**Tracked all-terrain power wheelchair**

**Who it is for**
- Riders who want to reach trails, fields, snow and beaches where an ordinary power chair sinks.
- We sell it through mobility dealers, who demonstrate, fit and service it with ordinary hand tools.

**Rider and seat**
- Rider up to 113 kg.
- At least 450 mm clear between the arms.
- Transfer from either side, onto a seat no higher than 650 mm.
- Rider can be kept level on slopes up to 15°, uphill and down.

**Driving**
- At least 4 km/h on firm level ground; turns on the spot.
- Climbs 15° for five minutes, and comes down it under control.
- At least 75 mm ground clearance with the rider aboard.
- Four hours' driving on firm level ground, at a mean draw of 500 W.
- Outdoors, -20 to 45 °C, in mud, rain and gravel.

**Size and mass**
- Within 1,500 mm long, 1,150 mm wide and 1,250 mm high, for gates and trailers.
- No more than 240 kg without the rider, for trailer ramps.

**Must fit**
- 24 V supply.
- Charges overnight (12 h) from a 120 V household outlet through a NEMA 5-15 inlet; also takes the dealers' charger with its three-pole XLR plug.
- USB type A for a phone.
- Our accessories: 20 mm square upright stems with a shoulder, up to 5 kg each, four places.

**Standards**
- ISO 7176 tests for stability, brakes and strength.

**Service**
- Batteries come out without removing the seat.

**Volume and cost**
- 400 chairs a year.
- Parts and labour within $6,000, so tooling must be spread over few chairs.

**Design reasoning**

**Design decisions**

1. **What the ground asks.** I plan for a 204 kg chair. With the rider that is 317 kg, or 3,110 N: 1,555 N a track. On 15° the slope takes 3,110 × sin 15° = 805 N. I allow 12% of the weight pressing on the slope for soft ground, about 360 N more. Each track must then pull 583 N.

2. **Seat between the tracks, not over them.** Track tops stand at 561 mm. A 25.4 mm frame and a 77 mm cushion above them would put the seat at 663 mm, over the limit before it tilts at all. So the seat rails stand 550 mm apart, in the 661 mm gap between the tracks. The cushion top is at 612 mm, 51 mm above the tracks, so a rider can slide across. At 587 mm the lowered footrest would clear the ground by only 52 mm with the seat tilted 15° forward. Bare moving tracks can catch hands and clothes there, so each needs a fixed cover strong enough to slide over. Everything fixed lies inboard of the track or inside its loop, so how the cover's outer edge is to carry a rider has to be worked out.

3. **A short footprint under a long track.** Three bogie stations, 200 mm apart, carry each track. The end idlers sit 56 to 61 mm higher than the bogies and meet firm ground only at steps. With a third of the load on each station, turning on the spot against a friction of 0.7 takes 0.7 × 3,110 × 0.4 / 3 = 290 N·m, or 32 N·m at each sprocket; rolling adds 17. That makes 49, beyond the motors' lasting 44 but within their 66 for ten minutes. With the idlers on the ground too, 767 mm apart, and a fifth on each station, the turn alone would take 56 N·m.

4. **Drive at the top, carried inside the track.** The apex keeps motors out of the mud. Nine teeth on a 63.5 mm lug pitch give a 91 mm working radius.
   - Track tension of 600 N in each run plus a peak pull of 130 / 0.091 = 1,430 N can load the shaft with 2,630 N.
   - Sprockets hung from the gearbox, 165 mm out, would put 434 N·m into the 25 mm shaft: 283 MPa, reversing every turn.
   - So a self-aligning flanged bearing stands between the two sprockets, and the track frame takes the pull. The C45 shaft floats in the gearbox and mainly carries torque.

5. **Gearmotors and brakes.** The climb needs 583 × 0.091 = 53 N·m. A bought 24:1 worm gearmotor gives 44 N·m continuously and 66 for ten minutes. At 137.5 rpm it moves 0.572 m of track a turn: 4.7 km/h. Its 4 N·m spring brake holds 96 N·m at the sprocket, about 2,100 N for both tracks against 805 on the slope.

6. **Springs with no pins to grease.** Each bogie hangs on trailing 97 mm levers from a rubber torsion unit. Coil springs would need pivots and seals in the mud. A station carries 518 N at 82 mm: 43 N·m, against 250 at 30°. The wheel rises 26 mm before a rubber stop.

7. **Keeping the track on.** Two M10 screws push the rear idler back in slots that give it 22 mm of travel. A sprung roller ahead of the apex takes up slack as the bogies rise. A tongue on the frame stops its arm, so reversing cannot fold it.

8. **Steel frames without castings.** Laser-cut side plates 4 mm thick, S355 inboard and S235 outboard, locate on tabs. Four 25.4 mm square tubes and a front cross tube join the two track frames to the chassis. The side rails run on behind to anti-tip wheels that touch at 19 to 20°. With the whole chair reared onto both, a 25.4 × 50.8 × 3 rail sees 1,555 × 560 / 5,000 = 174 MPa.

9. **Batteries low and removable.** Two 12 V, 100 Ah AGM batteries store 2,400 Wh at their 20-hour rate; four hours at 500 W use 2,000. They lie side by side in a tray between the tracks. Each slides out behind after its leads are taken off, its gate is unbolted and the hold-down strap is unbolted and lifted clear of the vent covers.

10. **Levelling the rider.** Tilting the whole seat keeps back and feet in one relation, which a reclining back would not. It turns 20° each way on two bushed journals. The 6 kN screw actuator has about 93 mm of lever at its worst end: 557 N·m. That holds the 1,400 N of seat and rider up to 0.39 m off the pivot.

11. **Getting on and off.** Each arm is a tube loop that swings up 132° once a pin is pulled. The footrest slides to three settings, 40 mm apart, and its plate flips up. The joystick is on the right arm; a grab handle with the tilt switch is on the left.

12. **Leads that follow the seat.** The power module hangs under the seat, close to the controls. The motor leads hang in loops that take up the tilt. Arm leads run up the back posts and cross near the hinges, so lifting an arm slackens them.

**How the cost aim and 400 a year choose the processes**

- Plates, brackets and tray: laser-cut, some folded. No press tools.
- Frames: sawn or bent square and rectangular tube, welded and powder coated.
- Road wheels: one PBT-GF30 moulding in 20 places, 8,000 a year, which pays for its mould. Walls are 4 mm with 18 drafted ribs; the bearing seat is bored afterwards.
- Sprockets: milled from acetal plate, 20 mm thick.
- Track-wheel axles, drive hubs and journals: turned C45, zinc plated.
- Rocker box: printed in PA12 powder, because 400 do not pay for a mould.
- Seat and back pads: poured foam on routed plywood.

**Bought in**

- Tracks, torsion units, tensioners, bearings.
- Gearmotors with brakes, actuator, power module, joystick.
- Batteries, two-bank 10 A charger, 150 A breaker, inclinometer, mains inlet, XLR and USB sockets.

**Assembly**

1. Weld and coat the chassis, seat frame, arms and footrest.
2. Build the bogies on the bench and bolt them under the floor plates; add tensioners, idler axles and inner wheels.
3. With the chassis open from above, fit ports, charger, actuator, batteries and gearmotors.
4. Lower the finished seat over its towers; fit journals and actuator pin.
5. Slide in each drive shaft with its inner sprocket. Bolt down the bracket, tighten the bearing where the shaft puts it, then add the outer sprocket.
6. Put on tracks, outer discs and outer wheels; set the tension.
7. Add arms, controls, backrest and footrest. Teach the tilt ends and zero the inclinometer.

For service, the outer wheels come off with one bolt each.

**Check against the brief**

- Rider 113 kg: shown only for the rails, which keep a factor of 2.0 when reared up. The seat frame, its pivots and the footrest have to be worked out. Strength to be tested.
- Between arms: met, 481 mm at the hand control, 504 at the pads.
- Seat height: met, 612 mm. Side transfer: not met until the tracks have their covers.
- Rider level to 15°: met, 20° each way. Past 10° forward the chair only climbs, at 0.3 m/s, because the lowered footrest clears the ground by just 45 mm at full tilt.
- Speed: met, 4.7 km/h. Turning on the spot: met on paper, 49 of 66 N·m.
- Climb 15°: met on paper, 53 of 66 N·m. Descent: to be tested. Speed falls to 0.15 m/s at 15° when the seat is not reclined, the price of having no front stabilisers.
- Clearance: met with the seat level, 89 mm. Past 13° of forward tilt the lowered footrest hangs below that. At 15° it clears 77 mm, met on paper; the 2 mm to spare must be measured with the rider aboard. The 25 mm of seat height that this takes put the centre of gravity 1,400 × 25 / 3,110 = 11 mm higher than the downhill speed limits allow for, so stability and those limits have to be worked out for it. Tilt past 15° stays, to make up for the chassis sinking on its rear bogies as it climbs; at 20° the lowered footrest clears only 45 mm. That misses the 75 mm. One setting up it clears 85 mm, so the lowest setting must be raised, and the leg room this leaves worked out.
- Four hours: not shown. They take 83 Ah at 21 A, and the 100 Ah holds only at about 5 A. The battery maker's four-hour figure must exceed 83 Ah, with a reserve for ageing, or larger batteries are needed; then to be tested at 20 °C. Missed at -20 °C, where AGM batteries give much less. Thin heating mats under them, run from the mains while charging, and insulation round them must keep them warm. The mats' power and the insulation have to be worked out: the tray's lips reach only 21 mm up batteries 212 mm high, and there are just 22 mm between these and the side rails. The run at that cold has to be tested.
- Temperature, mud, rain and gravel: to be tested. So is staying up on snow and sand, at 3,110 / (2 × 165 × 400) = 0.024 N/mm² under the bogies.
- Size: met, 1,331 × 1,009 × 1,147 mm.
- Mass: met as drawn, 204 kg, which leaves 36 kg for the covers, guard, heating, insulation and any larger batteries; to be weighed with them.
- 24 V, NEMA, XLR and USB: met. Overnight charge: about 8.3 h plus the finishing stage, to be tested.
- Accessories: four sockets fit the stems, with 1.4 mm play; the 5 kg load is to be tested. Gear that stands more than 300 mm above its socket must crank outward past the arm controls; whether yours can has still to be asked.
- ISO 7176: to be tested.
- Battery removal: met on paper, though each weighs 30 kg and must be steered about 10 mm inward to pass its anti-tip wheel. Nothing on the chair carries it for 600 mm behind the tray, so each dealer gets a loose bench to slide it onto: 3 mm steel sheet with folded edges, 600 mm long and 200 wide, on four rubber-footed screws that set its top level with the tray floor. It is a workshop tool, and no part of the chair.
- Dealer tools: met; the fasteners take ordinary spanners, hexagon keys, screwdrivers and circlip pliers.
- Volume: the processes above suit 400 a year. Rollers, drive discs and hand-control shells are drawn for moulding too; whether 2,400, 1,600 and 400 a year pay for their moulds has to be worked out.
- Cost: not costed; parts, labour and tooling must be priced against the $6,000 before release. Shared wheels, bought drives and untooled frames serve it.

Other trade-offs: bogie travel is only 26 mm, and at full recline the cushion clears the motors by 36 mm and the gearboxes by 30, and its rear cross tube clears the gearboxes by only 19. Fingers and hands can be crushed there, so a guard must keep them out. It has to close the gaps from behind and from the sides through 40° of tilt, clear of the motor leads and brake levers; its shape has to be worked out.

**Before anyone rides: hands, strength, stability and cold**

The model that follows has neither the track covers, nor the guard under the seat, nor the batteries' heating and insulation, nor the raised lowest footrest setting. These, the strength and stability sums, the batteries' four-hour figure and the pricing hold up its release.

design.py (build123d, millimetres) builds the pieces and their assembly, and ends with product, the parts list, where each made piece names the folder of its shop programs. Its other words: bodies: what moves as one, the first standing still; joins: how the copies of a body hold; joints: a tree, each at 0 in the pose drawn; stops: copies that meet at the end of a range; loops: pins that close a linkage; couples: gears, screws, belts and cables; cables: drawn only; order: each copy with the way it comes from, and how far; show: about six seconds of the product at work; bends: pressed aside as the other moves; seat: steadied by a rider; carries: the load of its use; yearly: how many are made in a year; spec: the ratings, loads, sizes and flows of such a product; drives: what moves each axis; tools: tool points with their payload. Part 1 of 5:

FILE: design.py
"""Tracked all-terrain power wheelchair. x forward, y to the rider's left, z up; x = 0 under the drive axis."""
import functools
import math
from bisect import bisect
from itertools import accumulate

from build123d import *


SIDES = (-1, 1)  # right, left
SIDE_NAME = {-1: "right", 1: "left"}
FACES = (1, -1)  # outboard, inboard


def sin(angle):
    return math.sin(math.radians(angle))


def cos(angle):
    return math.cos(math.radians(angle))


def tan(angle):
    return math.tan(math.radians(angle))


def ahead(point, angle, along, across=0):
    """The point that lies so far along a heading and so far to its left."""
    return (point[0] + along * cos(angle) - across * sin(angle), point[1] + along * sin(angle) + across * cos(angle))


# Stock
TUBE, TUBE_WALL, HEAVY_WALL, TUBE_R = 25.4, 2, 3, 3  # 1 in square tube
HALF = TUBE / 2
BEND_R = 90
SHEET, PLATE, TAPPED_PLATE, THICK_PLATE, HEAVY_PLATE, SLAB = 3, 4, 5, 6, 8, 10
SLOT_PLAY = 0.4  # round tabs and tubes that are welded into a plate
CLEAR = {4: 4.5, 5: 5.5, 6: 6.6, 8: 9, 10: 11, 12: 13.5}
PITCH = {3: 0.5, 4: 0.7, 5: 0.8, 6: 1, 8: 1.25, 10: 1.5, 12: 1.75}
ACROSS_FLATS = {4: 7, 5: 8, 6: 10, 8: 13, 10: 16, 12: 18}
HEX_HEAD = {5: 3.5, 6: 4, 8: 5.3, 10: 6.4, 12: 7.5}
LOCK_NUT = {4: (3.2, 5), 8: (6.8, 9.2)}  # height of the hexagon, and in all
WASHER = {8: (16, 8.4, 1.6), 14: (28, 15, 2.5)}  # ISO 7089: outside, bore, thickness

# Track unit. Places are (x, z); w is measured outboard from the middle of the track.
TRACK_Y, TRACK_W, BELT = 413, 165, 8
CLEATS, CLEAT_H, CLEAT_ROOT, CLEAT_TIP, CLEAT_FLAT = 68, 14, 9, 4, 62
TIE_T, TIE_STUB, RIDGE_W, RIDGE_H, RIDGES = 4, 12, 3, 0.8, (-0.2, 0, 0.2)  # ribs at the cleats' ends; fine ridges between the cleats, in cleat pitches
LUGS, LUG_H, LUG_ROOT, LUG_TIP, LUG_IN, LUG_OUT, CORD = 36, 20, 26, 11, 22, 64, 2
WHEEL_D, ROLLER_D, DISC_D = 162, 102, 178
WHEEL_IN, TREAD, WHEEL_WALL, WEB_TOP, HUB_TOP, HUB_CONE = 66, 16.5, 4, 10.5, 21, (37, 30)
WHEEL_RIB, WHEEL_RIBS, ROLLER_RIBS = 3, 18, 8  # behind the dish
TYRE_SEAM, TYRE_GROOVE = 7, 0.5  # a fine groove runs round the rim's face, so far from the tread
BEARING_BORE, BEARING_D, BEARING_W, BEARING_RACE, BEARING_LIP = 20, 42, 16, 27, 4  # 3004-2RS: its two rows take the moment of the lugs' push on the rim
BEARING_SEAT = BEARING_D - 0.1  # in PBT, which does not swell when wet
CIRCLIP_D, CIRCLIP_T, CIRCLIP_GROOVE = 44.5, 1.75, 1.85  # DIN 472, 42 bore
BEARING_OUT = WHEEL_IN + BEARING_W
DRIVE = (0, 450)  # round these wheels the cord line is the track's 2286, with the rear idler in the middle of its slot
ROLLER = (266, 348)
FRONT_IDLER, REAR_IDLER = (384, 159), (-383, 164)
BOGIE_X, BOGIE_PITCH, BOGIE_Z = 4, 200, CLEAT_H + BELT + WHEEL_D / 2
BOGIES = [(BOGIE_X + k * BOGIE_PITCH, BOGIE_Z) for k in (-1, 0, 1)]
LEVER_L, LEVER_DROP, BOGIE_LIFT = 97, 32, 17
BOGIE_SAG = 8  # the chair is drawn laden: its weight and the rider's have wound each torsion unit so far
PIVOTS = [ahead(b, LEVER_DROP, LEVER_L) for b in BOGIES]
LEVER_BOSS, LEVER_EYE, LEVER_BOLTS = 24, 20, 14
CORE, CORE_L, CORE_TURN = 38, 90, -LEVER_DROP - BOGIE_SAG  # rubber torsion unit
LEVER_OUT = CORE_L / 2 + HEAVY_PLATE
HOUSING, HOUSING_BORE, HOUSING_L, HOUSING_FOOT, HOUSING_HOLES = 60, 53, 80, 6, 42
AXLE_D, AXLE_L, AXLE_TAP, LEAD_IN = 19.97, 2 * BEARING_OUT - 1.5, 24, 1
SLEEVE_D, SLEEVE_BORE, SLEEVE_PLAY, EDGE = 26, 20.2, 0.5, 0.4
PLATE_OUT = 60  # outer faces of both side plates
PLATE_IN = PLATE_OUT - PLATE
FLOOR_Z, FLOOR_X, FLOOR_TABS, TAB = 193, (-232, 338), (-150, -52, 48, 147, 250), 20
NOTCHES, NOTCH_W, NOTCH_H = [-101 + k * BOGIE_PITCH for k in range(3)], 30, 19
SOCKET_Z, SOCKET_X, REAR_SOCKET = 228, (-87, 115), (-257, 247)
HORN_X, HORN_TOP, FLANGE_X, FLANGE_R, SADDLE_Z = (89, 135), 426, (94, 128), PLATE, 356
SADDLE_L, SADDLE_WINDOW, SADDLE_SPINE = 130, 90, 60
SLIT_Z = 344  # the slits over the outer plate's panel
HORN_SHOULDER = HORN_TOP - PLATE - FLANGE_R
RIB_X, RIB_TOP, RIB_TAB = 250, 252, (220, 246)
IDLER_LOBE, IDLER_SLOT = 34, (12, 10)  # the rear axle slides so far back and forward; right forward, the track goes on with 10 to spare
JACK_X, JACK_W, JACK_RIB = -344, 35, 40  # track tensioning screws
TENSIONER_L, TENSIONER_SLOPE = 110, -13
TENSIONER_WIND, TENSIONER_SWING = 26, 17  # it is wound against the track, lies on its stop, and swings out as the bogies lift
TENSIONER = ahead(ROLLER, TENSIONER_SLOPE, -TENSIONER_L)
TENSIONER_ARM, TENSIONER_CORE, TENSIONER_BOX, TENSIONER_BORE, TENSIONER_BASE = 8, 22, 37, 32, 12
TENSIONER_BOSS, TENSIONER_EYE, TENSIONER_LOCK = 21, 17, 19
TENSIONER_TURN = TENSIONER_SLOPE + TENSIONER_WIND  # of its housing, which a second screw locks
LOCK_SCREW = ahead(TENSIONER, TENSIONER_TURN, -TENSIONER_LOCK)
TONGUE_FOOT, TONGUE_TIP = 80, 24  # the tensioner's stop
BUMP_D = 30  # bump stops
BUMP_AT = [ahead(p, 180 + LEVER_DROP - BOGIE_LIFT, LEVER_L) for p in PIVOTS]
BUMP_H = FLOOR_Z - BUMP_AT[0][1] - SLEEVE_D / 2

# Drive
TEETH, SPROCKET_ROOT, SPROCKET_T, SPROCKET_OUT = 9, 132, 20, 54
POCKET_ROOT, POCKET_FLANK, SPROCKET_HOLES, SPROCKET_HOLE, SPROCKET_PLAY = 14, 26, 48, 20, 0.2
HUB_PILOT, HUB_FLANGE, HUB_FLANGE_T, HUB_END = 42, 75, 8, 82.8
HUB_PAIRS, HUB_PAIR, HUB_SCREW_R, COUNTERBORE_D, LIGHTENINGS = 3, 40, 30, 14, 6
SHOULDER_D, SHOULDER_L, SHOULDER_HOLE = 8, 12, 8.3  # shoulder screws to ISO 7379 seat on the steel flange, and drive the acetal without crushing it
# The screws stand in three pairs, three teeth apart: however a sprocket is bolted on, a pocket lies over the keyway, and the two of a track are in step
HUB_HOLES = [ahead((0, 0), k * 360 / HUB_PAIRS + half * HUB_PAIR / 2, HUB_SCREW_R) for k in range(HUB_PAIRS) for half in (-1, 1)]
HUB_SCREWS = len(HUB_HOLES)
HEX, HEX_PLAY, NOSE_D, NOSE_L = 34, 0.3, 30, 4
SHAFT_D, SHAFT_PLAY, COLLAR_D, SHAFT_IN, COLLAR_FROM, COLLAR_R = 25, 0.03, 35, -70, 16, 2.5
KEY, KEY_H, KEY_L, KEYSEAT, KEYWAY_TO = 8, 7, 40, 4, 15.8  # keys to DIN 6885
DISC_RIM, DISC_HUB, DISC_WALL, DISC_WEB, DISC_RIB, DISC_RIBS = 72, 29, 3.5, 6.5, 2.2, 8
UNIT_L, UNIT_W, UNIT_BOLTS, UNIT_HOLE, UNIT_FLANGE, UNIT_HUB = 130, 68, 99, 16, 14, 27  # flanged bearing UCFL205, between the sprockets
RACE_D, RACE_L, RACE_FROM, INSERT_D, INSERT_W, INSERT_AT = 33.7, 34.1, 1.7, 52, 17, 16
UNIT_BACK = -RACE_L / 2 - RACE_FROM
UNIT_THREAD, UNIT_WASHER = 10, 28  # in the unit's holes these bolts let it float 3 every way, so that it is tightened where the shaft puts it
BRACKET_W, BRACKET_OUT, BRACKET_R, BRACKET_HOLE, BRACKET_BOLTS, BRACKET_SLOT = 120, 28, 12, 50, (47, 11), 6
RATIO, WORM_DROP, WORM_IN, MOTOR_D = 24, 55, 46, 88  # at full rearward tilt the cushion clears the motors by 36
WORM_R, CASE_R, CASE_SCREWS, LEVER_UP = 9.8, 51, 6, 25
SPIGOT_D, MOTOR_BOLTS = 52, [(x, z) for z in (0, -WORM_DROP) for x in (-38, 38)]

# Chassis
GROUND, RAIL_Y, CROSS_X = 89, 254, 250
RAIL_H = 2 * TUBE  # 2 x 1 in tube
RAIL_Z = SOCKET_Z + HALF - RAIL_H / 2
TIP_WHEEL, TIP_END = (-680, RAIL_Z), 20  # the anti-tip wheels touch at 19 degrees of pitch, just after the rear idlers
STUB_PILOT, STUB_COLLAR = 16, 8
SEAT_Y, JOURNAL_L, PIVOT_FLANGE, PIVOT_PLAY = 275, 35, 1, 0.4
THRUST_WASHER = WASHER[14][2]  # two locate the seat on its right journal; on the left one it floats
PIVOT_L = JOURNAL_L - 2 * (PIVOT_FLANGE + PIVOT_PLAY + THRUST_WASHER)
TOWER_Y = SEAT_Y - JOURNAL_L / 2 - SLAB  # inner face
TOWER_FOOT = SOCKET_Z + HALF
TRAY_X, TRAY_Y, TRAY_LIP, SHEET_R = (-132, 222), 218, 18, SHEET  # the flat floor, between the bends
TRAY_Z = GROUND + TUBE + SHEET
BATTERY, BATTERY_AT, BATTERY_LID = (307, 169, 212), (68, 134), 26  # group 27
BATTERY_TOP = TRAY_Z + BATTERY[2]
POSTS, TERMINAL_POST, TERMINAL_TAP = [(x, -55) for x in (-125, 125)], 5, 14  # minus, plus
TERMINAL_TOP = BATTERY[2] + TERMINAL_POST
GUIDE_X, GUIDE_H = (-80, 214), 14  # keep the batteries off the actuator
STRAP_X, STRAP_W, STRAP_R, STRAP_LIP, STRAP_EDGE, STRAP_SLOT = 30, 40, 8, 27, 11, 3
STRAP_PAD, STRAP_SQUEEZE, STRAP_SHIMS = 3, 0.4, 2
STRAP_Y = TOWER_Y - STRAP_SHIMS * WASHER[8][2]  # washers fill the gap to each tower
STRAP_BOLT = (STRAP_X, BATTERY_TOP + STRAP_PAD - STRAP_SQUEEZE + TAPPED_PLATE + STRAP_R + STRAP_LIP - STRAP_EDGE)
GATE_X, GATE_H, GATE_W, GATE_BOLT_X, GATE_BOLT_Y = BATTERY_AT[0] - BATTERY[0] / 2 - 0.5, 70, 120, -116, 40  # one behind each battery
GATE_BOLTS = [(GATE_BOLT_X, side * BATTERY_AT[1] + k * GATE_BOLT_Y) for side in SIDES for k in (-1, 1)]
RACK_X, RACK_Y, RACK_H = (-232, 28), (-38, 40), 170  # outer faces of the charger's rack, between the batteries
CHARGER, CHARGER_AT, CHARGER_HOLES = (200, 140, 62), (sum(RACK_X) / 2, 207), [(x, z) for x in (-110, 110) for z in (-50, 50)]
BREAKER_AT, BREAKER_HOLES = (6, 240), (-30, 30)
SENSOR, SENSOR_AT, SENSOR_HOLES = (32, 36, 20), (6, 155), (-24, 24)  # the inclinometer, under the breaker
PANEL_Y, PANEL_TOP, INLET_AT, INLET_HOLE, USB_AT, USB_HOLE = 62, 356, (21, 322), 47, (-34, 316), 29
INLET_FLANGE, INLET_MOUTH, INLET_BACK, INLET_RELIEF, INLET_SCREWS = 68, 38, 40, 22, [ahead((0, 0), angle, 29) for angle in (30, 150, 270)]

# Seat frame
SEAT_TOP, TILT = 535, 20  # so high, the lowered footrest clears the ground by 77 at 15 degrees of forward tilt
SEAT_Z = SEAT_TOP - HALF
SEAT_PIVOT = (0, SEAT_Z)
SPAN = 2 * SEAT_Y - TUBE
KNEE_X, LEG_SLOPE, LEG_L, LEG_PINS, PIN_D, PIN_L = 331, 63, 251, (152, 232), 6.35, 38
KNEE = (KNEE_X, SEAT_Z)
POST_X, LEAN, POST_BELOW, POST_L = -240, 16.5, 18, 462
POST_FOOT, POST_UP = (POST_X, SEAT_Z), 90 + LEAN
RAIL_REAR = POST_X + HALF / cos(LEAN)
ACTUATOR_X, LUG_L, LUG_R, LUG_FOOT, EYE_HOLE = 118, 24, 10, 74, 10.2
BEAM_W = 76.2  # 3 x 1 in tube across the seat, over the actuator
CROSS_TUBES, SEAT_BOLT_Y, SCREW_ACCESS = (-78, 232), 130, 11
BACK_BAR, HOOP_AT, HOOP_DEPTH, TIE_MOUNTS = 182, 322, 130, (144, 290)
HINGE_AT, HINGE_SLEEVE, HINGE_BORE, CHEEK_GAP = 372, 18, 8.2, 1.5
HINGE_L = TUBE + 2 * CHEEK_GAP - 0.6
HINGE = ahead(POST_FOOT, POST_UP, HINGE_AT, -HALF - HINGE_SLEEVE / 2)
GUSSET = 85
ACCESSORY_X = (178, 262)
LAP_X, LAP_W, LAP_T, LAP_SLOT, LAP_BAR = -115, 50, 1.5, 5, 4  # lap belt
ANCHOR_H = 31
PIVOT_SLEEVE, PIVOT_BUSH, PIVOT_D = 21, 17, 15
JOURNAL_D, JOURNAL_BORE, JOURNAL_EDGE = PIVOT_D - 0.05, 10.2, 0.2
ACTUATOR_LOW, ACTUATOR_TOP = TRAY_Z + LUG_L, SEAT_TOP - TUBE - LUG_L
MODULE_Z, MODULE_Y, MODULE_HOLES = 527, 90, [(x, y) for x in (-40, 40) for y in (-78, 78)]

# Upholstery
CUSHION, CUSHION_X, CUSHION_R, CUSHION_EDGE, CLOTH, BOARD = (406, 446, 77), 31, 28, 14, 1, 12
SEAM_R, SEAM_DEPTH, SEAT_SEAMS, SEAT_SEAM_STEP = 5, 1.4, 4, 75
BACK_W, BACK_H, BACK_T, BACK_SHOULDER, BACK_CROWN, BACK_AT, BACK_EDGE = 480, 496, 62, 328, 266, 143, 38
PANEL_W, PANEL_FROM, PANEL_DEPTH, PLEATS, PLEAT = 246, 20, 13, 6, 53
BACK_BOLTS = [(y, s - BACK_AT) for s in (BACK_BAR, POST_L) for y in (-SEAT_BOLT_Y, SEAT_BOLT_Y)]
SEAT_BOLTS = [(x - CUSHION_X, y) for x in (CROSS_TUBES[0], ACTUATOR_X) for y in (-SEAT_BOLT_Y, SEAT_BOLT_Y)]

# Arms
ARM_Z, ARM_REAR, ARM_SEAM, ARM_LIFT = 848, -300, 20, 132
ARM_FRONT, ARM_RAKE, BRACE_SLOPE, BUFFER_H = 115, 10, 43.5, 8
ARM_LOW = SEAT_TOP + BUFFER_H + HALF + BEND_R  # centre of the lower bend
ARM_DROP = (ARM_Z - BEND_R - ARM_LOW) / cos(ARM_RAKE)
BUFFER_X = ARM_FRONT - ARM_DROP * sin(ARM_RAKE)
BRACE_L = (ARM_Z - HALF - ARM_LOW + BEND_R * cos(BRACE_SLOPE)) / sin(BRACE_SLOPE)
CHEEK_FRONT, CHEEK_T = -252, 5
LOCK_PIN, LOCK_D, LOCK_L = ahead(POST_FOOT, POST_UP, 353, HALF + HINGE_SLEEVE / 2), 8, 46  # it goes through a second sleeve, behind the post
LOCK_HEAD, LOCK_RING = 20, 25
CHEEK_HOLES, LANYARD_X = [(-356, 886), (-364, 843)], -217
PAD_X, PAD_D, PAD_LEAD, PAD_SLIT = (-195, 50), 46, (16.6, 0), 20
CLIP_X, CLIP_T = 68, 0.7
CONTROL_Z, CONTROL_X, CONTROL_W = 842, (152, 266), 56
JOYSTICK_X, HANDLE_X = 211, 244
BOX, BOX_X, BOX_WALL, BOX_SCREWS = (76, 40, 52), 256, 2.5, [(x, y) for x in (-24, 0) for y in (-12, 12)]
BOX_R, BOX_LID, BOX_LEDGE = 5, 2, 1.3
CONTROL_HOLDS, LEAD_HOLE_X, LEAD_TIE_X = [(BOX_X + x, y) for x, y in BOX_SCREWS[:2]], 226, 203
HANDLE_D, HANDLE_STEM, HANDLE_L, GRIP_L = 22, 16, 112, 118

# Footrest
FOOT_TUBE, FOOT_LEG, FOOT_HOLES, FOOT_STEP, FOOT_HOME = 20, (140, 362), 5, 40, 81.5
FOOT_PIVOT, FOOT_SLOPE, FOOT_FLIP = (437, 220), 9, 56
EAR_Y = SEAT_Y - FOOT_TUBE / 2 - PLATE  # inner face
FOOT_WASHER, RIM_H, RIM_REAR, RIM_CORNER, RIM_FRONT, RIM_ANGLE = 1.6, 25, -30, 90, 161, 40
RIM_Y = EAR_Y - FOOT_WASHER - SHEET / 2
FOOT_BAR = ahead(FOOT_PIVOT, FOOT_SLOPE, 50, -(RIM_H + FOOT_TUBE) / 2)
RIM_VENT, RIM_VENT_AT = 4, 64
CALF, CALF_AT, BUCKLE_Y, PATCH_L, PATCH_Y = (590, 50, 2), 226, -125, 50, 220

# Hand control; x from the stick, z from its base. The deck is the plane of the seam.
SHELL = [(-38, -34, 34, -12, 59, 4), (0, -37, 37, -12, 61, 4.5), (30, -39, 39, -8, 63, 4), (64, -41, 41, 17, 74, 4), (100, -41, 41, 40, 85, 4), (142, -38, 38, 56, 88, 4)]
SHELL_ENDS = dict(start=(28, "z"), end=(24, "dome"))
SHELL_WALL, SHELL_WIDEST, DECK_SLOPE, GASKET, SEAM_GAP = 2.5, 139, 15, 1, 0.8
DECK = Plane((-38, 0, 27), (cos(DECK_SLOPE), 0, sin(DECK_SLOPE)), (-sin(DECK_SLOPE), 0, cos(DECK_SLOPE)))
SHELL_SCREWS = [(x, side * y) for x, y in ((26, 31), (122, 11)) for side in SIDES]
PCB, PCB_X, PCB_Z, PCB_T, PCB_R = (76, 54), 122, 3, 1.6, 3
PCB_LEADS = {"bus": (-33, 8), "stick": (-28, -10), "socket": (-5, -12)}
PCB_HOLES = [(x, y) for x in (-34, 34) for y in (-23, 23)]
KEYS = [(x, y) for x in (-22, -6) for y in (-10, 10)]
LAMPS = [(18, y) for y in (-12, -6, 0, 6, 12)]
FACIA, FACIA_SIZE, KEY_D, PANE = 16, (64, 44), 10, (16, 38, 2)
STICK_SEAT, STICK_PIVOT, STICK_SWING, STICK_BODY, STICK_FLANGE, STICK_SCREWS = 57, 52, 15, 28, 46, [(0, side * 19) for side in SIDES]


# ---------------------------------------------------------------- shapes that many pieces share

def outline(points):
    """A face through corners (x, y) or (x, y, radius)."""
    marks = []
    for k, p in enumerate(points):
        here, r = Vector(*p[:2]), p[2] if len(p) > 2 else 0
        a, b = ((Vector(*points[(k + step) % len(points)][:2]) - here).normalized() for step in (-1, 1))
        half = math.radians(a.get_angle(b)) / 2
        reach = r / math.tan(half)
        marks.append((here + a * reach, here + (a + b).normalized() * (r / math.sin(half) - r) if r else None, here + b * reach))
    edges = []
    for (start, middle, end), following in zip(marks, marks[1:] + marks[:1]):
        if middle is not None:
            edges.append(Edge.make_three_point_arc(start, middle, end))
        if (following[0] - end).length > 1e-6:
            edges.append(Edge.make_line(end, following[0]))
    face = Face(Wire(edges))
    return face if face.normal_at().Z > 0 else -face


def oblong(width, height, radius=0):
    return outline([(a * width / 2, b * height / 2, radius) for a, b in ((-1, -1), (1, -1), (1, 1), (-1, 1))])


def tangents(circles):
    """For circles (centre, radius) taken clockwise: the direction from each centre to where the band leaves it."""
    return [math.degrees(math.atan2(b[1] - a[1], b[0] - a[0]) + math.acos((r - s) / math.dist(a, b))) for (a, r), (b, s) in zip(circles, circles[1:] + circles[:1])]


def band(circles, grow=0):
    """The edges of a band drawn tight round those circles."""
    leaves, edges = tangents(circles), []
    for k, (centre, r) in enumerate(circles):
        wrap = (leaves[k - 1] - leaves[k]) % 360
        following, s = circles[(k + 1) % len(circles)]
        edges.append(Edge.make_three_point_arc(*(ahead(centre, leaves[k] + wrap * part, r + grow) for part in (1, 0.5, 0))))
        edges.append(Edge.make_line(ahead(centre, leaves[k], r + grow), ahead(following, leaves[k], s + grow)))
    return edges


def hull(circles, grow=0):
    return -Face(Wire(band(circles, grow)))


def turned(profile):
    """A solid of revolution about z from corners (radius, z) or (radius, z, fillet)."""
    with BuildPart() as solid:
        with BuildSketch(Plane.XZ):
            add(outline(profile))
        revolve(axis=Axis.Z)
    return solid.part


def ring(outside, bore, length, edge=0):
    r, b = outside / 2, bore / 2
    if edge:
        return turned([(b + edge, 0), (r - edge, 0), (r, edge), (r, length - edge), (r - edge, length), (b + edge, length), (b, length - edge), (b, edge)])
    return turned([(b, 0), (r, 0), (r, length), (b, length)])


def rod(d, start, end):
    """A cylinder between two points."""
    start, end = Vector(start), Vector(end)
    return Solid.make_cylinder(d / 2, (end - start).length, Plane(start, z_dir=end - start))


def block(low, high):
    return Solid.make_box(*(b - a for a, b in zip(low, high)), Plane(low))


def tube_section(size=TUBE, wall=TUBE_WALL, width=None):
    width = width or size
    with BuildSketch() as section:
        RectangleRounded(size, width, TUBE_R)
        add(oblong(size - 2 * wall, width - 2 * wall, TUBE_R - wall), mode=Mode.SUBTRACT)
    return section.sketch


def sawn_tube(length, holes=(), size=TUBE, access=0, **section):
    """Box tube along z from 0, with cross holes (z, diameter) along x; access opens their -x ends for a screw's head."""
    with BuildPart() as tube:
        extrude(tube_section(size, **section), amount=length)
        for z, d in holes:
            add([rod(d, (0, 0, z), (size, 0, z)), rod(access or d, (-size, 0, z), (0, 0, z))], mode=Mode.SUBTRACT)
    return tube.part


def centre_line(steps, radius):
    """A path in the XY plane from the origin along +x: (straight, bend to the left) in turn."""
    here, heading, edges = (0, 0), 0, []
    for feed, angle in steps:
        edges.append(Edge.make_line(here, here := ahead(here, heading, feed)))
        if angle:
            left = math.copysign(radius, angle)
            centre = ahead(here, heading, 0, left)
            edges.append(Edge.make_three_point_arc(here, ahead(centre, heading + angle / 2, 0, -left), here := ahead(centre, heading + angle, 0, -left)))
            heading += angle
    return Wire(edges)


def bent_tube(steps, radius=BEND_R, wall=TUBE_WALL):
    with BuildPart() as tube:
        with BuildSketch(Plane.YZ):
            add(tube_section(wall=wall))
        sweep(path=centre_line(steps, radius))
    return tube.part


def bent_strip(steps, thickness, width, inside=None):
    """inside: the bends' radius, if it is not the thickness."""
    with BuildPart() as strip:
        with BuildSketch(Plane.YZ):
            Rectangle(thickness, width)
        sweep(path=centre_line(steps, (inside or thickness) + thickness / 2))
    return strip.part


def cut_plate(sketch, thickness):
    with BuildPart() as plate:
        extrude(sketch, amount=thickness, dir=(0, 0, 1))
    return plate.part


def section(x, y0, y1, z0, z1, n, mid, slope, side):
    """The outline across X at x: y0 to y1 wide at height mid, z0 to z1 high. n: 2 an ellipse, 3 full, 6 nearly square; (above, below) if they differ. Both halves lean in from mid by slope, the draft."""
    y, half, edges = (y0 + y1) / 2, (y1 - y0) / 2, []
    for high, power in zip((z1 - mid, z0 - mid), n if isinstance(n, tuple) else (n, n)):
        if abs(high) < 1e-6:
            edges.append(Edge.make_line((x, y1, mid), (x, y0, mid)))
            continue
        lean = min(slope * abs(high), 0.6 * half)
        turns = [k * math.pi / 400 for k in range(401)]
        rise = [abs(math.sin(t)) ** (2 / power) if 0 < k < 400 else 0 for k, t in enumerate(turns)]
        fine = [Vector(x, y + (half - lean * r) * math.copysign(abs(math.cos(t)) ** (2 / power), math.cos(t)), mid + high * r) for t, r in zip(turns, rise)]
        run = [0, *accumulate((b - a).length for a, b in zip(fine, fine[1:]))]
        spots = [(bisect(run, s := run[-1] * k / 12) - 1, s) for k in range(1, 12)]
        points = [fine[0], *(fine[i] + (fine[i + 1] - fine[i]) * ((s - run[i]) / (run[i + 1] - run[i])) for i, s in spots), fine[-1]]
        ways = [Vector(0, -lean, way * high).normalized() * (run[-1] / 12) for way in (1, -1)]
        edges.append(Edge.make_spline(points, ways, parameters=list(range(13)), scale=False))
    return Wire([edges[side < 0], Edge.make_line((x, y0, mid), (x, y1, mid))] if side else edges)


def rounded(s, depth, how):
    """Rows that close the end s over depth: a "dome", a barrel about "y" or "z" (which narrows at its tip, for draft), or "flat" with an edge of that radius."""
    x, y0, y1, z0, z1, n, mid = s
    y, out = (y0 + y1) / 2, []
    for f in (0.12, 0.2, 0.3, 0.4, 0.5, 0.6, 0.7, 0.8, 0.87, 0.93, 0.97, 0.99, 1):
        fy, fz = {"dome": (f, f), "y": (1, f), "z": (f, 1 - (1 - f) ** 4 * 1.3), "flat": (1, 1)}[how]
        edge = abs(depth) * (1 - f) * (how == "flat")
        out.append((x + depth * (1 - math.sqrt(1 - f * f)), y + (y0 - y) * fy + edge, y + (y1 - y) * fy - edge, mid + (z0 - mid) * fz + edge, mid + (z1 - mid) * fz - edge, n, mid))
    return out


def even(rows):
    """Rows at even steps, on curves that pass through the given ones and never overshoot them: a loft through uneven sections bulges."""
    flat = [(*r[:5], *(r[5] if isinstance(r[5], tuple) else (r[5], r[5])), r[6]) for r in rows]
    steps = [math.hypot(b[0] - a[0], max(abs(v - u) for u, v in zip(a[1:5], b[1:5]))) for a, b in zip(flat, flat[1:])]
    rates = [[(v - u) / h for u, v in zip(a, b)] for a, b, h in zip(flat, flat[1:], steps)]
    slopes = [rates[0], *([2 * p * q / (p + q) if p * q > 0 else 0 for p, q in zip(a, b)] for a, b in zip(rates, rates[1:])), rates[-1]]
    out, count = [], min(max(round(sum(steps) / 15), 20), 40)
    for i in range(count):
        s, k = i * sum(steps) / (count - 1), 0
        while k < len(steps) - 1 and s > steps[k]:
            s, k = s - steps[k], k + 1
        t, h = s / steps[k], steps[k]
        r = [(1 + 2 * t) * (1 - t) ** 2 * a + t * (1 - t) ** 2 * h * p + t * t * (3 - 2 * t) * b + t * t * (t - 1) * h * q for a, b, p, q in zip(flat[k], flat[k + 1], slopes[k], slopes[k + 1])]
        out.append((*r[:5], (r[5], r[6]), r[7]))
    return out


def laid(rows, wall, start, end, past):
    rows = [(*r[:5], r[5] if len(r) > 5 else 2.5, r[6] if len(r) > 6 else (r[3] + r[4]) / 2) for r in rows]
    if wall:
        slope = lambda k, i: (rows[min(k + 1, len(rows) - 1)][i] - rows[max(k - 1, 0)][i]) / (rows[min(k + 1, len(rows) - 1)][0] - rows[max(k - 1, 0)][0])
        rows = [(r[0], *(r[i] + wall * math.hypot(1, slope(k, i)) * (1 if i % 2 else -1) for i in range(1, 5)), *r[5:]) for k, r in enumerate(rows)]
    for way, how in ((1, start), (-1, end)):
        first, rest = (rows[0], rows[1:]) if way > 0 else (rows[-1], rows[-2::-1])
        first = (first[0] + way * (wall if how else -past * bool(wall)), *first[1:])
        rows = ((rounded(first, way * max(how[0] - wall, 1), how[1]) if how else [first]) + rest)[::way]
    return even(rows)


def body(rows, wall=0.0, start=None, end=None, side=0, past=1.0, draft=1.5, at=Plane.XY, parting=None):
    """A smooth solid along X through rows (x, y0, y1, z0, z1, n, mid); n and mid may be left off; mid = z0 (a flat bottom) is for solid bodies with square or dome ends only.
    start, end: (depth, "dome", "y", "z" or "flat") closes that end inside the first or last x, round or with an edge radius, and the next row lies further in than depth; None cuts it square and leaves it open.
    With wall: the room inside, which runs past an open end. side: 1 or -1 gives only what lies above or below mid; a room then reaches 1 past it, so that a half shell is the one less the other. at: where X, Y and Z lie. parting: mid as a function of x."""
    rows = [(*r[:6], (parting(r[0]) if parting else r[6]) - side * bool(wall)) for r in laid(rows, wall, start, end, past)]
    near = [(rows[max(k - 1, 0)], rows[min(k + 1, len(rows) - 1)]) for k in range(len(rows))]
    steep = [min(math.hypot(1, max(abs(b[1] - a[1]), abs(b[2] - a[2])) / (b[0] - a[0])), 4) for a, b in near]
    return Solid.make_loft([at * section(*r, math.tan(math.radians(draft)) * s, side) for r, s in zip(rows, steep)])


# ---------------------------------------------------------------- track frames and chassis

def side_plate_edge(horn):
    """The A-shaped edge of both side plates; horn: the corners between the sprocket's cut-out and the front slope."""
    rx, rz = REAR_IDLER
    fx, fz = FRONT_IDLER
    back = rx - IDLER_SLOT[0] - IDLER_LOBE
    return [(back, rz - IDLER_LOBE, 30), (back, rz + IDLER_LOBE, 30), (-312, rz + IDLER_LOBE, 15), (-274, 232, 6), (-274, 268, 5), (-235, 268, 8), (-94, 394, 5), (-68, SADDLE_Z, 15),
            (HORN_X[0], SADDLE_Z, 20), *horn, (fx + IDLER_LOBE, 182, 25), (fx + IDLER_LOBE, fz - IDLER_LOBE, 30), (366, fz - IDLER_LOBE, 25), (338, FLOOR_Z, 4),
            (-228, FLOOR_Z, 10), (-262, 160, 20), (-282, rz - IDLER_LOBE, 20)]


def side_plate_cuts():
    """What both side plates have: sockets, notches, tab slots and the idlers' holes."""
    with BuildSketch() as cuts:
        with Locations(REAR_SOCKET, *[(x, SOCKET_Z) for x in SOCKET_X]):
            RectangleRounded(TUBE + SLOT_PLAY, TUBE + SLOT_PLAY, TUBE_R)
        for x in NOTCHES:
            add(outline([(x - NOTCH_W / 2, FLOOR_Z), (x, FLOOR_Z + NOTCH_H + 2, 2), (x + NOTCH_W / 2, FLOOR_Z)]))
        with Locations(*[(x, FLOOR_Z) for x in FLOOR_TABS]):
            Rectangle(TAB + SLOT_PLAY, 2 * HEAVY_PLATE)
        with Locations((RIB_X, sum(RIB_TAB) / 2)):
            Rectangle(PLATE + SLOT_PLAY, RIB_TAB[1] - RIB_TAB[0] + SLOT_PLAY)
        with Locations(FRONT_IDLER):
            Circle(SLEEVE_BORE / 2)
        with Locations((REAR_IDLER[0] + (IDLER_SLOT[1] - IDLER_SLOT[0]) / 2, REAR_IDLER[1])):
            SlotCenterToCenter(sum(IDLER_SLOT), SLEEVE_BORE)
    return cuts.sketch


def outer_plate_flat(flange=0):
    """flange: the unfolded length of the strap over the horn."""
    strap = [(FLANGE_X[0], HORN_SHOULDER), (FLANGE_X[0], HORN_SHOULDER + flange), (FLANGE_X[1], HORN_SHOULDER + flange), (FLANGE_X[1], HORN_SHOULDER)] if flange else []
    with BuildSketch() as flat:
        add(outline(side_plate_edge([(HORN_X[0], HORN_SHOULDER, 4), *strap, (HORN_X[1], HORN_SHOULDER, 4), (HORN_X[1], 351, 25)])))
        add(side_plate_cuts(), mode=Mode.SUBTRACT)
        add(outline([(-228, 226, 16), (-128, 226, 10), (-100, 255, 1), (-137, 255, 26), (-137, 305, 12), (-126, 326, 1.5)]), mode=Mode.SUBTRACT)
        add(outline([(-68, 255, 1), (-39, 226, 10), (71, 226, 10), (100, 255, 1)]), mode=Mode.SUBTRACT)
        add(outline([(130, 255, 1), (176, 212, 16), (210, 277, 14), (126, 334, 1.5), (148, 308, 20), (148, 255, 16)]), mode=Mode.SUBTRACT)
        with Locations((0, SLIT_Z)):
            add(outline([(-108, -9, 1.5), (-97, 2, 12), (-68, 2, 1.9), (-68, -2, 1.9), (-95, -2, 10), (-105, -12, 1.5)]), mode=Mode.SUBTRACT)
        with Locations((95, SLIT_Z)):
            SlotOverall(26, PLATE, mode=Mode.SUBTRACT)
        with Locations((6, SLIT_Z)):
            SlotOverall(102, PLATE, mode=Mode.SUBTRACT)
    return flat.sketch


FLANGE_L = 2 * PLATE_OUT - PLATE - FLANGE_R


def make_outer_plate_right():
    with BuildPart() as plate:
        extrude(outer_plate_flat(), amount=PLATE, dir=(0, 0, 1))
        strap = bent_strip([(1, 90), (FLANGE_L, 0)], PLATE, FLANGE_X[1] - FLANGE_X[0])
        add(Plane((sum(FLANGE_X) / 2, HORN_SHOULDER - 1, PLATE / 2), (0, 1, 0), (-1, 0, 0)) * strap)
    return plate.part


def make_outer_plate_left():
    with BuildPart() as plate:
        add(make_outer_plate_right())
        mirror(about=Plane.XY.offset(PLATE / 2), mode=Mode.REPLACE)
    return plate.part


def inner_plate_flat():
    x, z = TENSIONER
    top = HORN_TOP - PLATE
    with BuildSketch() as flat:
        add(outline(side_plate_edge([(HORN_X[0], top, 3), (HORN_X[1] - 4, top, 3), (HORN_X[1] - 4, z + 30, 3), (x + 34, z + 30, 30), (x + 34, 316, 25)])))
        add(side_plate_cuts(), mode=Mode.SUBTRACT)
        add(outline([(-228, 226, 16), (-128, 226, 10), (-100, 255, 8), (-68, 255, 8), (-39, 226, 10), (71, 226, 10), (100, 255, 8), (130, 255, 8), (176, 212, 16),
                     (190, 268, 14), (98, 329, 30), (-115, 329, 30)]), mode=Mode.SUBTRACT)
        for at, d in ((TENSIONER, 10), (LOCK_SCREW, 6)):
            with Locations(at):
                Circle(CLEAR[d] / 2, mode=Mode.SUBTRACT)
    return flat.sketch


def make_inner_plate():
    return cut_plate(inner_plate_flat(), PLATE)


FLOOR_TAPS = [x + k * HOUSING_HOLES for x, _ in PIVOTS for k in (-1, 1)] + [x for x, _ in BUMP_AT]


def make_floor_plate():
    with BuildPart() as plate:
        with BuildSketch():
            with Locations((sum(FLOOR_X) / 2, 0)):
                Rectangle(FLOOR_X[1] - FLOOR_X[0], 2 * PLATE_IN)
            with Locations(*[(x, 0) for x in FLOOR_TABS]):
                Rectangle(TAB, 2 * PLATE_OUT)
            with Locations(*[(x + 71, 0) for x, _ in PIVOTS[:2]], *[(x, 0) for x, _ in PIVOTS]):
                SlotOverall(70, 36, rotation=90, mode=Mode.SUBTRACT)  # mud falls through
        extrude(amount=HEAVY_PLATE)
        with Locations(*[(x, 0) for x in FLOOR_TAPS]):
            Hole(4)
    return plate.part


ARM_FLANK = TENSIONER_SLOPE + math.degrees(math.asin((TENSIONER_BOSS - TENSIONER_EYE) / TENSIONER_L))  # the slope of the tensioner arm's lower edge
ARM_UNDER = ahead(ROLLER, ARM_FLANK, 0, -TENSIONER_EYE)
TONGUE_TOP = ARM_UNDER[1] + (RIB_X + PLATE / 2 - ARM_UNDER[0]) * tan(ARM_FLANK)


def make_front_rib():  # its tongue stops the tensioner arm when the front run of the track pulls
    with BuildPart() as rib:
        with BuildSketch():
            with Locations((0, (RIB_TOP + FLOOR_Z + HEAVY_PLATE) / 2)):
                Rectangle(2 * PLATE_IN, RIB_TOP - FLOOR_Z - HEAVY_PLATE)
            with Locations((0, sum(RIB_TAB) / 2)):
                Rectangle(2 * PLATE_OUT, RIB_TAB[1] - RIB_TAB[0])
            add(outline([(-TONGUE_FOOT / 2, RIB_TOP), (TONGUE_FOOT / 2, RIB_TOP), (TONGUE_TIP / 2, TONGUE_TOP, 4), (-TONGUE_TIP / 2, TONGUE_TOP, 4)]))
            with Locations((0, FLOOR_Z + HEAVY_PLATE)):
                Circle(12, mode=Mode.SUBTRACT)  # drains, and clears a bolt's tip
        extrude(amount=PLATE)
    return rib.part


def make_jack_rib():  # carries the track tensioning screws
    with BuildPart() as rib:
        with BuildSketch():
            Rectangle(2 * PLATE_IN, JACK_RIB)
        extrude(amount=SLAB)
        with Locations((-JACK_W, 0), (JACK_W, 0)):
            Hole(5)
    return rib.part


SADDLE_TAPS = [(k * BRACKET_BOLTS[0], BRACKET_BOLTS[1]) for k in (-1, 1)]


def make_saddle_plate():  # joins the side plates under the sprockets, and carries the drive bearing
    with BuildPart() as plate:
        with BuildSketch():
            Rectangle(SADDLE_L, 2 * PLATE_IN)
            with Locations(*[(0, face * (SADDLE_SPINE / 2 + PLATE_IN)) for face in FACES]):
                RectangleRounded(SADDLE_WINDOW, 2 * PLATE_IN, 8, mode=Mode.SUBTRACT)  # gravel falls through under each sprocket
        extrude(amount=HEAVY_PLATE)
        with Locations(*SADDLE_TAPS):
            Hole(5)
    return plate.part


SOCKET_L = TRACK_Y + PLATE_OUT - RAIL_Y - HALF
CROSS_L = 2 * (TRACK_Y - PLATE_OUT)
CRADLE_POST_L, CRADLE_L = RAIL_Z - RAIL_H / 2 - GROUND, 2 * RAIL_Y - TUBE


def make_socket_tube():
    return sawn_tube(SOCKET_L)


def make_rear_socket():
    return sawn_tube(2 * PLATE_OUT)


EARTH_HOLES = [(CROSS_L / 2, HINGE_SLEEVE + 0.1)]


def make_front_cross_tube():  # a sleeve in its middle takes the earth bolt
    return sawn_tube(CROSS_L, EARTH_HOLES)


def make_cradle_post():  # open below, to drain
    return sawn_tube(CRADLE_POST_L)


def make_cradle_tube():
    return sawn_tube(CRADLE_L, wall=HEAVY_WALL)


RAIL_START, RAIL_DRAIN = CROSS_X - HALF, 4
RAIL_L, STUB_HOLES = RAIL_START - TIP_WHEEL[0] + TIP_END, [(TIP_END, STUB_PILOT)]


def make_side_rail():  # runs on behind as the anti-tip arm
    return sawn_tube(RAIL_L, STUB_HOLES, wall=HEAVY_WALL, width=RAIL_H)


def make_rail_cap():  # shuts the rail's front end below the cross tube, and drains it
    with BuildPart() as cap:
        extrude(oblong(TUBE, TUBE, TUBE_R), amount=SHEET)
        with Locations((0, HEAVY_WALL + RAIL_DRAIN / 2 - HALF)):
            Hole(RAIL_DRAIN / 2)
    return cap.part


STUB_END = STUB_COLLAR + BEARING_W - 0.5


def make_stub_axle():
    r, p = AXLE_D / 2, STUB_PILOT / 2 - 0.05
    return turned([(0, -TUBE), (p - 0.5, -TUBE), (p, 0.5 - TUBE), (p, 0), (SLEEVE_D / 2, 0), (SLEEVE_D / 2, STUB_COLLAR), (r, STUB_COLLAR), (r, STUB_END - 0.5), (r - 0.5, STUB_END),
                   (5, STUB_END), (5, STUB_END - AXLE_TAP), *drill_point(10, STUB_END - AXLE_TAP, -1)])


def drill_point(thread, z, way):
    """Corners of the core hole that runs on past a blind thread's end at z."""
    r, run = (thread - PITCH[thread]) / 2, 3 * PITCH[thread]
    return [(r, z), (r, z + way * run), (0, z + way * (run + r / tan(70)))]


def make_tower():  # carries the gearmotor and the seat pivot
    x, z = DRIVE
    with BuildPart() as tower:
        with BuildSketch():
            add(outline([(-120, TOWER_FOOT), (-120, 330, 30), (-100, 420, 15), (x - 49, 436, 8), (x - 49, z + 39, 15), (x, SEAT_Z + 26, 15), (x + 49, z + 39, 15), (x + 49, TOWER_FOOT)]))
        extrude(amount=SLAB)
        with Locations(DRIVE):
            Hole(SPIGOT_D / 2 + 0.1)
            with Locations(*MOTOR_BOLTS):
                Hole(CLEAR[8] / 2)
        with Locations(SEAT_PIVOT):
            Hole(5)
        with Locations(STRAP_BOLT):
            Hole(4)
    return tower.part


def make_tower_gusset():
    return cut_plate(outline([(0, 0), (70, 0), (70, 10, 4), (12, 170, 4), (0, 170)]), PLATE)


TRAY_RELIEF = 5
TRAY_DRAINS = [(x, y) for x in (-20, 190) for y in (-134, 134)]


def tray_floor(lip=0):
    """lip: the unfolded width of the three lips."""
    (back, front), y, gap = TRAY_X, TRAY_Y, TRAY_RELIEF
    half = [(back, y + lip), (front - gap, y + lip), (front - gap, y - gap), (front + lip, y - gap)]
    with BuildSketch() as floor:
        add(outline(half + [(a, -b) for a, b in reversed(half)]))
        with Locations(*TRAY_DRAINS):
            Circle(15, mode=Mode.SUBTRACT)
        with Locations(*GATE_BOLTS):
            Circle(CLEAR[8] / 2, mode=Mode.SUBTRACT)
    return floor.sketch


def make_battery_tray():
    (back, front), gap, steps = TRAY_X, TRAY_RELIEF, [(1, 90), (TRAY_LIP, 0)]
    with BuildPart() as tray:
        extrude(tray_floor(), amount=SHEET, dir=(0, 0, 1))
        add(Plane((front - 1, 0, SHEET / 2), (1, 0, 0), (0, -1, 0)) * bent_strip(steps, SHEET, 2 * (TRAY_Y - gap)))
        for side in SIDES:
            add(Plane(((back + front - gap) / 2, side * (TRAY_Y - 1), SHEET / 2), (0, side, 0), (side, 0, 0)) * bent_strip(steps, SHEET, front - gap - back))
    return tray.part


def make_battery_guide():
    return cut_plate(outline([(GUIDE_X[0], 0), (GUIDE_X[1], 0), (GUIDE_X[1], GUIDE_H, 6), (GUIDE_X[0], GUIDE_H, 6)]), PLATE)


SHEET_MID = SHEET_R + SHEET / 2
BATTERY_STRAP = [(STRAP_LIP, 90), (2 * (STRAP_Y - TAPPED_PLATE - STRAP_R), 90), (STRAP_LIP, 0)]


def make_battery_strap():  # its slots let it down onto the batteries
    with BuildPart() as strap:
        add(bent_strip(BATTERY_STRAP, TAPPED_PLATE, STRAP_W, STRAP_R))
        with BuildSketch(Plane.XZ):
            with Locations((STRAP_EDGE, 0)):
                SlotCenterToCenter(STRAP_SLOT, CLEAR[8])
        extrude(amount=2 * TOWER_Y, both=True, mode=Mode.SUBTRACT)
    return strap.part


def make_strap_pad():  # squeezed onto the battery
    return cut_plate(oblong(STRAP_W, BATTERY[1] - 20, 2), STRAP_PAD)


REAR_GATE = [(GATE_X - 2 * TAPPED_PLATE - TRAY_X[0], 90), (GATE_H - 2 * TAPPED_PLATE, 0)]


def make_rear_gate():  # unbolts, and its battery slides out behind
    x, t = GATE_BOLT_X - TRAY_X[0], TAPPED_PLATE
    with BuildPart() as gate:
        add(bent_strip(REAR_GATE, t, GATE_W))
        add([rod(CLEAR[8], (x, -t, k * GATE_BOLT_Y), (x, t, k * GATE_BOLT_Y)) for k in (-1, 1)], mode=Mode.SUBTRACT)
    return gate.part


RACK_FLANGE, RACK_MID = RACK_Y[1] - RACK_Y[0], TRAY_Z + RACK_H / 2
CHARGER_RACK = [(RACK_FLANGE - 2 * TAPPED_PLATE, 90), (RACK_X[1] - RACK_X[0] - 4 * TAPPED_PLATE, 90), (RACK_FLANGE - 2 * TAPPED_PLATE, 0)]
CHARGER_SCREWS = [(CHARGER_AT[0] + x, CHARGER_AT[1] + z) for x, z in CHARGER_HOLES]
BREAKER_SCREWS = [(BREAKER_AT[0], BREAKER_AT[1] + z) for z in BREAKER_HOLES]
SENSOR_SCREWS = [(SENSOR_AT[0] + y, SENSOR_AT[1]) for y in SENSOR_HOLES]
RACK_TAPS = ([((RACK_FLANGE, x - RACK_X[0] - TAPPED_PLATE / 2, z - RACK_MID), (-1, 0, 0)) for x, z in CHARGER_SCREWS]
             + [((RACK_Y[1] - y, -TAPPED_PLATE / 2, z - RACK_MID), (0, 1, 0)) for y, z in BREAKER_SCREWS + SENSOR_SCREWS])  # on the outer faces, and the way in


def make_charger_rack():  # carries charger, breaker and inclinometer, clear of the batteries' way out
    with BuildPart() as rack:
        add(bent_strip(CHARGER_RACK, TAPPED_PLATE, RACK_H))
        add([rod(5, Vector(at) - Vector(along), Vector(at) + Vector(along) * (TAPPED_PLATE + 1)) for at, along in RACK_TAPS], mode=Mode.SUBTRACT)
    return rack.part

def make_port_panel():
    with BuildPart() as panel:
        with BuildSketch():
            add(outline([(-45, TOWER_FOOT), (-45, 280, 6), (-PANEL_Y, 290, 6), (-PANEL_Y, PANEL_TOP - 14, 10), (0, PANEL_TOP, 20), (PANEL_Y, PANEL_TOP, 24), (PANEL_Y, 290, 6), (45, 280, 6), (45, TOWER_FOOT)]))
        extrude(amount=SHEET)
        with Locations(INLET_AT):
            Hole(INLET_HOLE / 2)
            with Locations(*INLET_SCREWS):
                Hole(2)
        with Locations(USB_AT):
            Hole(USB_HOLE / 2)
    return panel.part


def make_actuator_lug():
    with BuildPart() as lug:
        with BuildSketch():
            add(hull([((0, 0), LUG_R), *[((way * (LUG_FOOT / 2 - 2), 2 - LUG_L), 2) for way in (1, -1)]]))
        extrude(amount=THICK_PLATE)
        Hole(EYE_HOLE / 2)
    return lug.part


# ---------------------------------------------------------------- suspension and wheels

LEVER_HOLES = [ahead((0, 0), CORE_TURN + 90 * k, LEVER_BOLTS) for k in range(4)]


def make_bogie_lever():
    with BuildPart() as lever:
        with BuildSketch():
            add(hull([((0, 0), LEVER_BOSS), ((-LEVER_L, 0), LEVER_EYE)]))
        extrude(amount=HEAVY_PLATE)
        with Locations(*LEVER_HOLES):
            Hole(4.2)
        with Locations((-LEVER_L, 0)):
            Hole(SLEEVE_BORE / 2)
    return lever.part


def make_axle():
    r, end = AXLE_D / 2, AXLE_L / 2
    half = [*reversed(drill_point(10, end - AXLE_TAP, -1)), (5, end - AXLE_TAP), (5, end), (r - LEAD_IN, end), (r, end - LEAD_IN)]
    return turned(half + [(a, -z) for a, z in reversed(half)])


SLEEVES = {"bogie": CORE_L, "idler": 2 * PLATE_IN - SLEEVE_PLAY, "roller": WHEEL_IN - TENSIONER_ARM / 2, "wheel": WHEEL_IN - PLATE_OUT, "lever": WHEEL_IN - LEVER_OUT}


def make_bogie_sleeve():
    return ring(SLEEVE_D, SLEEVE_BORE, SLEEVES["bogie"], EDGE)


def make_idler_sleeve():  # slides in between the coated plates, and the wheel bolts draw them onto it
    return ring(SLEEVE_D, SLEEVE_BORE, SLEEVES["idler"], EDGE)


def make_roller_sleeve():
    return ring(SLEEVE_D, SLEEVE_BORE, SLEEVES["roller"], EDGE)


def make_wheel_spacer():
    return ring(SLEEVE_D, SLEEVE_BORE, SLEEVES["wheel"], EDGE)


def make_bogie_spacer():  # keeps the wheel's rim clear of the lever bolts
    return ring(SLEEVE_D, SLEEVE_BORE, SLEEVES["lever"], EDGE)


def wheel_rim(r, rim, wall, top):
    """Corners of the tread and the dish, outside and inside, of a wheel of radius r; top is the level of the dish's face."""
    groove = [(r - TYRE_SEAM + k * 0.8, TREAD - TYRE_GROOVE * (k == 0)) for k in (1, 0, -1)]
    return ([(r, 0), (r - 0.25, TREAD, 2), *groove, (rim, TREAD, 1.5), (rim - 3, top, 1.5)],
            [(rim + wall - 3.9, top - wall), (rim + wall - 0.9, TREAD - wall), (r - wall - 0.3, TREAD - wall), (r - wall, 0)])


def rib(start, end, root, crest, z0, z1):
    """A drafted rib along x, root thick at z0 and crest thick at z1."""
    with BuildPart() as web:
        with BuildSketch(Plane.YZ.offset(start)):
            add(outline([(-root / 2, z0), (root / 2, z0), (crest / 2, z1), (-crest / 2, z1)]))
        extrude(amount=end - start)
    return web.part


def idler_wheel(d, rim, ribs, cone, as_moulded):
    """A ribbed shell round a bearing seat; the seat and the circlip's groove are bored after moulding. Inside the lugs' reach the ribs stand out as far as the bearing's lip."""
    seat, lip, web, low = BEARING_SEAT / 2, BEARING_D / 2 - 2.5, WEB_TOP - WHEEL_WALL, -BEARING_LIP
    boss, roof = seat + WHEEL_WALL, HUB_TOP - WHEEL_WALL
    outside, inside = wheel_rim(d / 2, rim, WHEEL_WALL, WEB_TOP)
    hub = [(cone[0], WEB_TOP, 2), (cone[1], HUB_TOP, 1.5)] if cone else [(boss + 0.3, WEB_TOP, 1.5), (boss, HUB_TOP, 1)]
    under = [(boss + 0.1, roof), (cone[1] - 1.5, roof), (cone[0] - 2, web, 3)] if cone else [(boss, web)]
    bore = [(seat - 0.2, HUB_TOP), (seat - 0.4, 0.3), (lip - 0.3, 0.3), (lip - 0.3, 0), (lip - 0.2, low)] if as_moulded else [
        (seat + 0.6, HUB_TOP), (seat, HUB_TOP - 0.6), (seat, BEARING_W + CIRCLIP_GROOVE), (CIRCLIP_D / 2, BEARING_W + CIRCLIP_GROOVE), (CIRCLIP_D / 2, BEARING_W), (seat, BEARING_W),
        (seat, 0), (lip, 0), (lip, low)]
    keel = [(d / 2 - LUG_H - 3, low), (d / 2 - WHEEL_WALL - 6, 0)]
    with BuildPart() as room:
        add(turned([(boss - 0.2, low - 1), *under, *inside, (d / 2 - WHEEL_WALL, low - 1)]))
        with PolarLocations(0, ribs):
            add(rib(seat, d / 2, WHEEL_RIB - 0.3, WHEEL_RIB + 0.2, low - 1, HUB_TOP), mode=Mode.SUBTRACT)
    with BuildPart() as wheel:
        add(turned(outside + hub + bore + keel))
        add(room.part, mode=Mode.SUBTRACT)
    return wheel.part


def make_road_wheel(as_moulded=False):
    return idler_wheel(WHEEL_D, 64, WHEEL_RIBS, HUB_CONE, as_moulded)


def make_roller(as_moulded=False):
    return idler_wheel(ROLLER_D, 40, ROLLER_RIBS, None, as_moulded)


def make_wheel_bearing_inner_ring():
    bore, race = BEARING_BORE / 2, BEARING_RACE / 2
    return turned([(bore, 0), (race, 0), (race, 2), (race + 3, 2), (race + 3, BEARING_W - 2), (race, BEARING_W - 2), (race, BEARING_W), (bore, BEARING_W)])


def make_wheel_bearing_outer_ring():  # with its two sunk seals
    r, seal = BEARING_D / 2, BEARING_RACE / 2 + 0.1
    half = [(r, 0), (r - 2.7, 0), (r - 2.7, 0.6), (seal, 0.6), (seal, 1.9), (seal + 3, 1.9)]
    return turned(half + [(a, BEARING_W - z) for a, z in reversed(half)])


def hex_prism(flats_low, flats_high, z0, z1):
    return Solid.make_loft([Wire.make_polygon([(*ahead((0, 0), 60 * k, flats / 2 / cos(30)), z) for k in range(6)]) for flats, z in ((flats_low, z0), (flats_high, z1))], ruled=True)


def make_drive_disc():
    outside, inside = wheel_rim(DISC_D / 2, DISC_RIM, DISC_WALL, DISC_WEB)
    roof, foot, socket, web = TREAD - DISC_WALL, SPROCKET_OUT + HUB_FLANGE_T - WHEEL_IN, HEX + HEX_PLAY, DISC_WEB - DISC_WALL
    with BuildPart() as room:
        add(turned([(0, 0), (0, roof), (DISC_HUB - DISC_WALL, roof), (DISC_HUB - DISC_WALL + 0.5, web), *inside]))
        with PolarLocations(0, DISC_RIBS):
            add(rib(DISC_HUB + 2, DISC_D / 2, DISC_RIB - 0.4, DISC_RIB, 0, TREAD) & turned([(DISC_HUB + 4, 0), (DISC_D / 2, 0), (DISC_D / 2, TREAD), (DISC_HUB + 3, TREAD)]), mode=Mode.SUBTRACT)
    with BuildPart() as disc:
        add(turned(outside + [(DISC_HUB + 0.5, DISC_WEB, 1), (DISC_HUB, TREAD, 1.5), (0, TREAD), (0, 0)]))
        add(room.part, mode=Mode.SUBTRACT)
        with PolarLocations(0, DISC_RIBS):
            add(rib(DISC_HUB - 3, DISC_RIM, DISC_RIB + 0.3, DISC_RIB, DISC_WEB - 1, TREAD) & turned([(DISC_HUB - 1, DISC_WEB - 1), (64, DISC_WEB - 1), (DISC_HUB - 1, TREAD - 1.5)]))
        add(hex_prism(socket + 6.4, socket + 7, foot, roof + 0.5))
        add(hex_prism(socket + 0.5, socket, foot, roof), mode=Mode.SUBTRACT)
        add(turned([(0, roof - 1), (NOSE_D / 2 + 0.3, roof - 1), (NOSE_D / 2 + 0.2, TREAD), (0, TREAD)]), mode=Mode.SUBTRACT)
    return disc.part


def make_sprocket():  # z from its hub's flange, x toward the keyway
    root = (SPROCKET_ROOT / 2, POCKET_ROOT / 2)
    flank = [(*ahead(root, POCKET_FLANK, 2 * LUG_H), 0), (*root, 6.5)]
    with BuildPart() as sprocket:
        with BuildSketch() as teeth:
            Circle(DISC_D / 2)
            with PolarLocations(0, TEETH):
                add(outline([(a, -b, r) for a, b, r in flank] + flank[::-1]), mode=Mode.SUBTRACT)
            fillet([v for v in teeth.vertices() if math.hypot(v.X, v.Y) > DISC_D / 2 - 1], 5)
            Circle((HUB_PILOT + SPROCKET_PLAY) / 2, mode=Mode.SUBTRACT)
            with PolarLocations(SPROCKET_HOLES, LIGHTENINGS):
                Circle(SPROCKET_HOLE / 2, mode=Mode.SUBTRACT)
        extrude(amount=SPROCKET_T)
        with Locations(*[(x, y, SPROCKET_T) for x, y in HUB_HOLES]):
            CounterBoreHole(SHOULDER_HOLE / 2, COUNTERBORE_D / 2, SPROCKET_T - SHOULDER_L)
    return sprocket.part


HUB_L, PILOT_END = HUB_END - RACE_L / 2, SPROCKET_OUT - RACE_L / 2
HEX_FROM = PILOT_END + HUB_FLANGE_T


def make_drive_hub():  # z from the drive bearing: a pilot and a flange for the sprocket, a hexagon for the disc
    bore, pilot, flange, nose = SHAFT_D / 2, HUB_PILOT / 2, HUB_FLANGE / 2, NOSE_D / 2
    with BuildPart() as hub:
        add(turned([(0, 0), (pilot - LEAD_IN, 0), (pilot, LEAD_IN), (pilot, PILOT_END), (flange, PILOT_END), (flange, HEX_FROM), (nose, HEX_FROM), (nose, HUB_L - EDGE), (nose - EDGE, HUB_L), (0, HUB_L)]))
        with BuildSketch(Plane.XY.offset(HEX_FROM)):
            RegularPolygon(HEX / 2, 6, major_radius=False)
        extrude(amount=HUB_L - NOSE_L - HEX_FROM)
        add(turned([(0, 0), (bore + 0.5, 0), (bore, 0.5), (bore, HUB_L), (0, HUB_L)]), mode=Mode.SUBTRACT)
        add(block((0, -KEY / 2, 0), (KEYWAY_TO, KEY / 2, HUB_L)), mode=Mode.SUBTRACT)
        with Locations(*HUB_HOLES):
            Hole(3)
    return hub.part


SHAFT_MID = TRACK_Y - TOWER_Y
SHAFT_END, COLLAR_TO = SHAFT_MID + HUB_END - 1, SHAFT_MID - HUB_END
KEY_AT, KEY_FLOOR = [SHAFT_IN / 2, *(SHAFT_MID - face * (RACE_L / 2 + 3 + KEY_L / 2) for face in FACES)], SHAFT_D / 2 - KEYSEAT  # gearbox, inner hub, outer hub


def make_key():
    with BuildPart() as key:
        with BuildSketch(Plane.YZ):
            SlotOverall(KEY_L, KEY, rotation=90)
        extrude(amount=KEY_H)
    return key.part
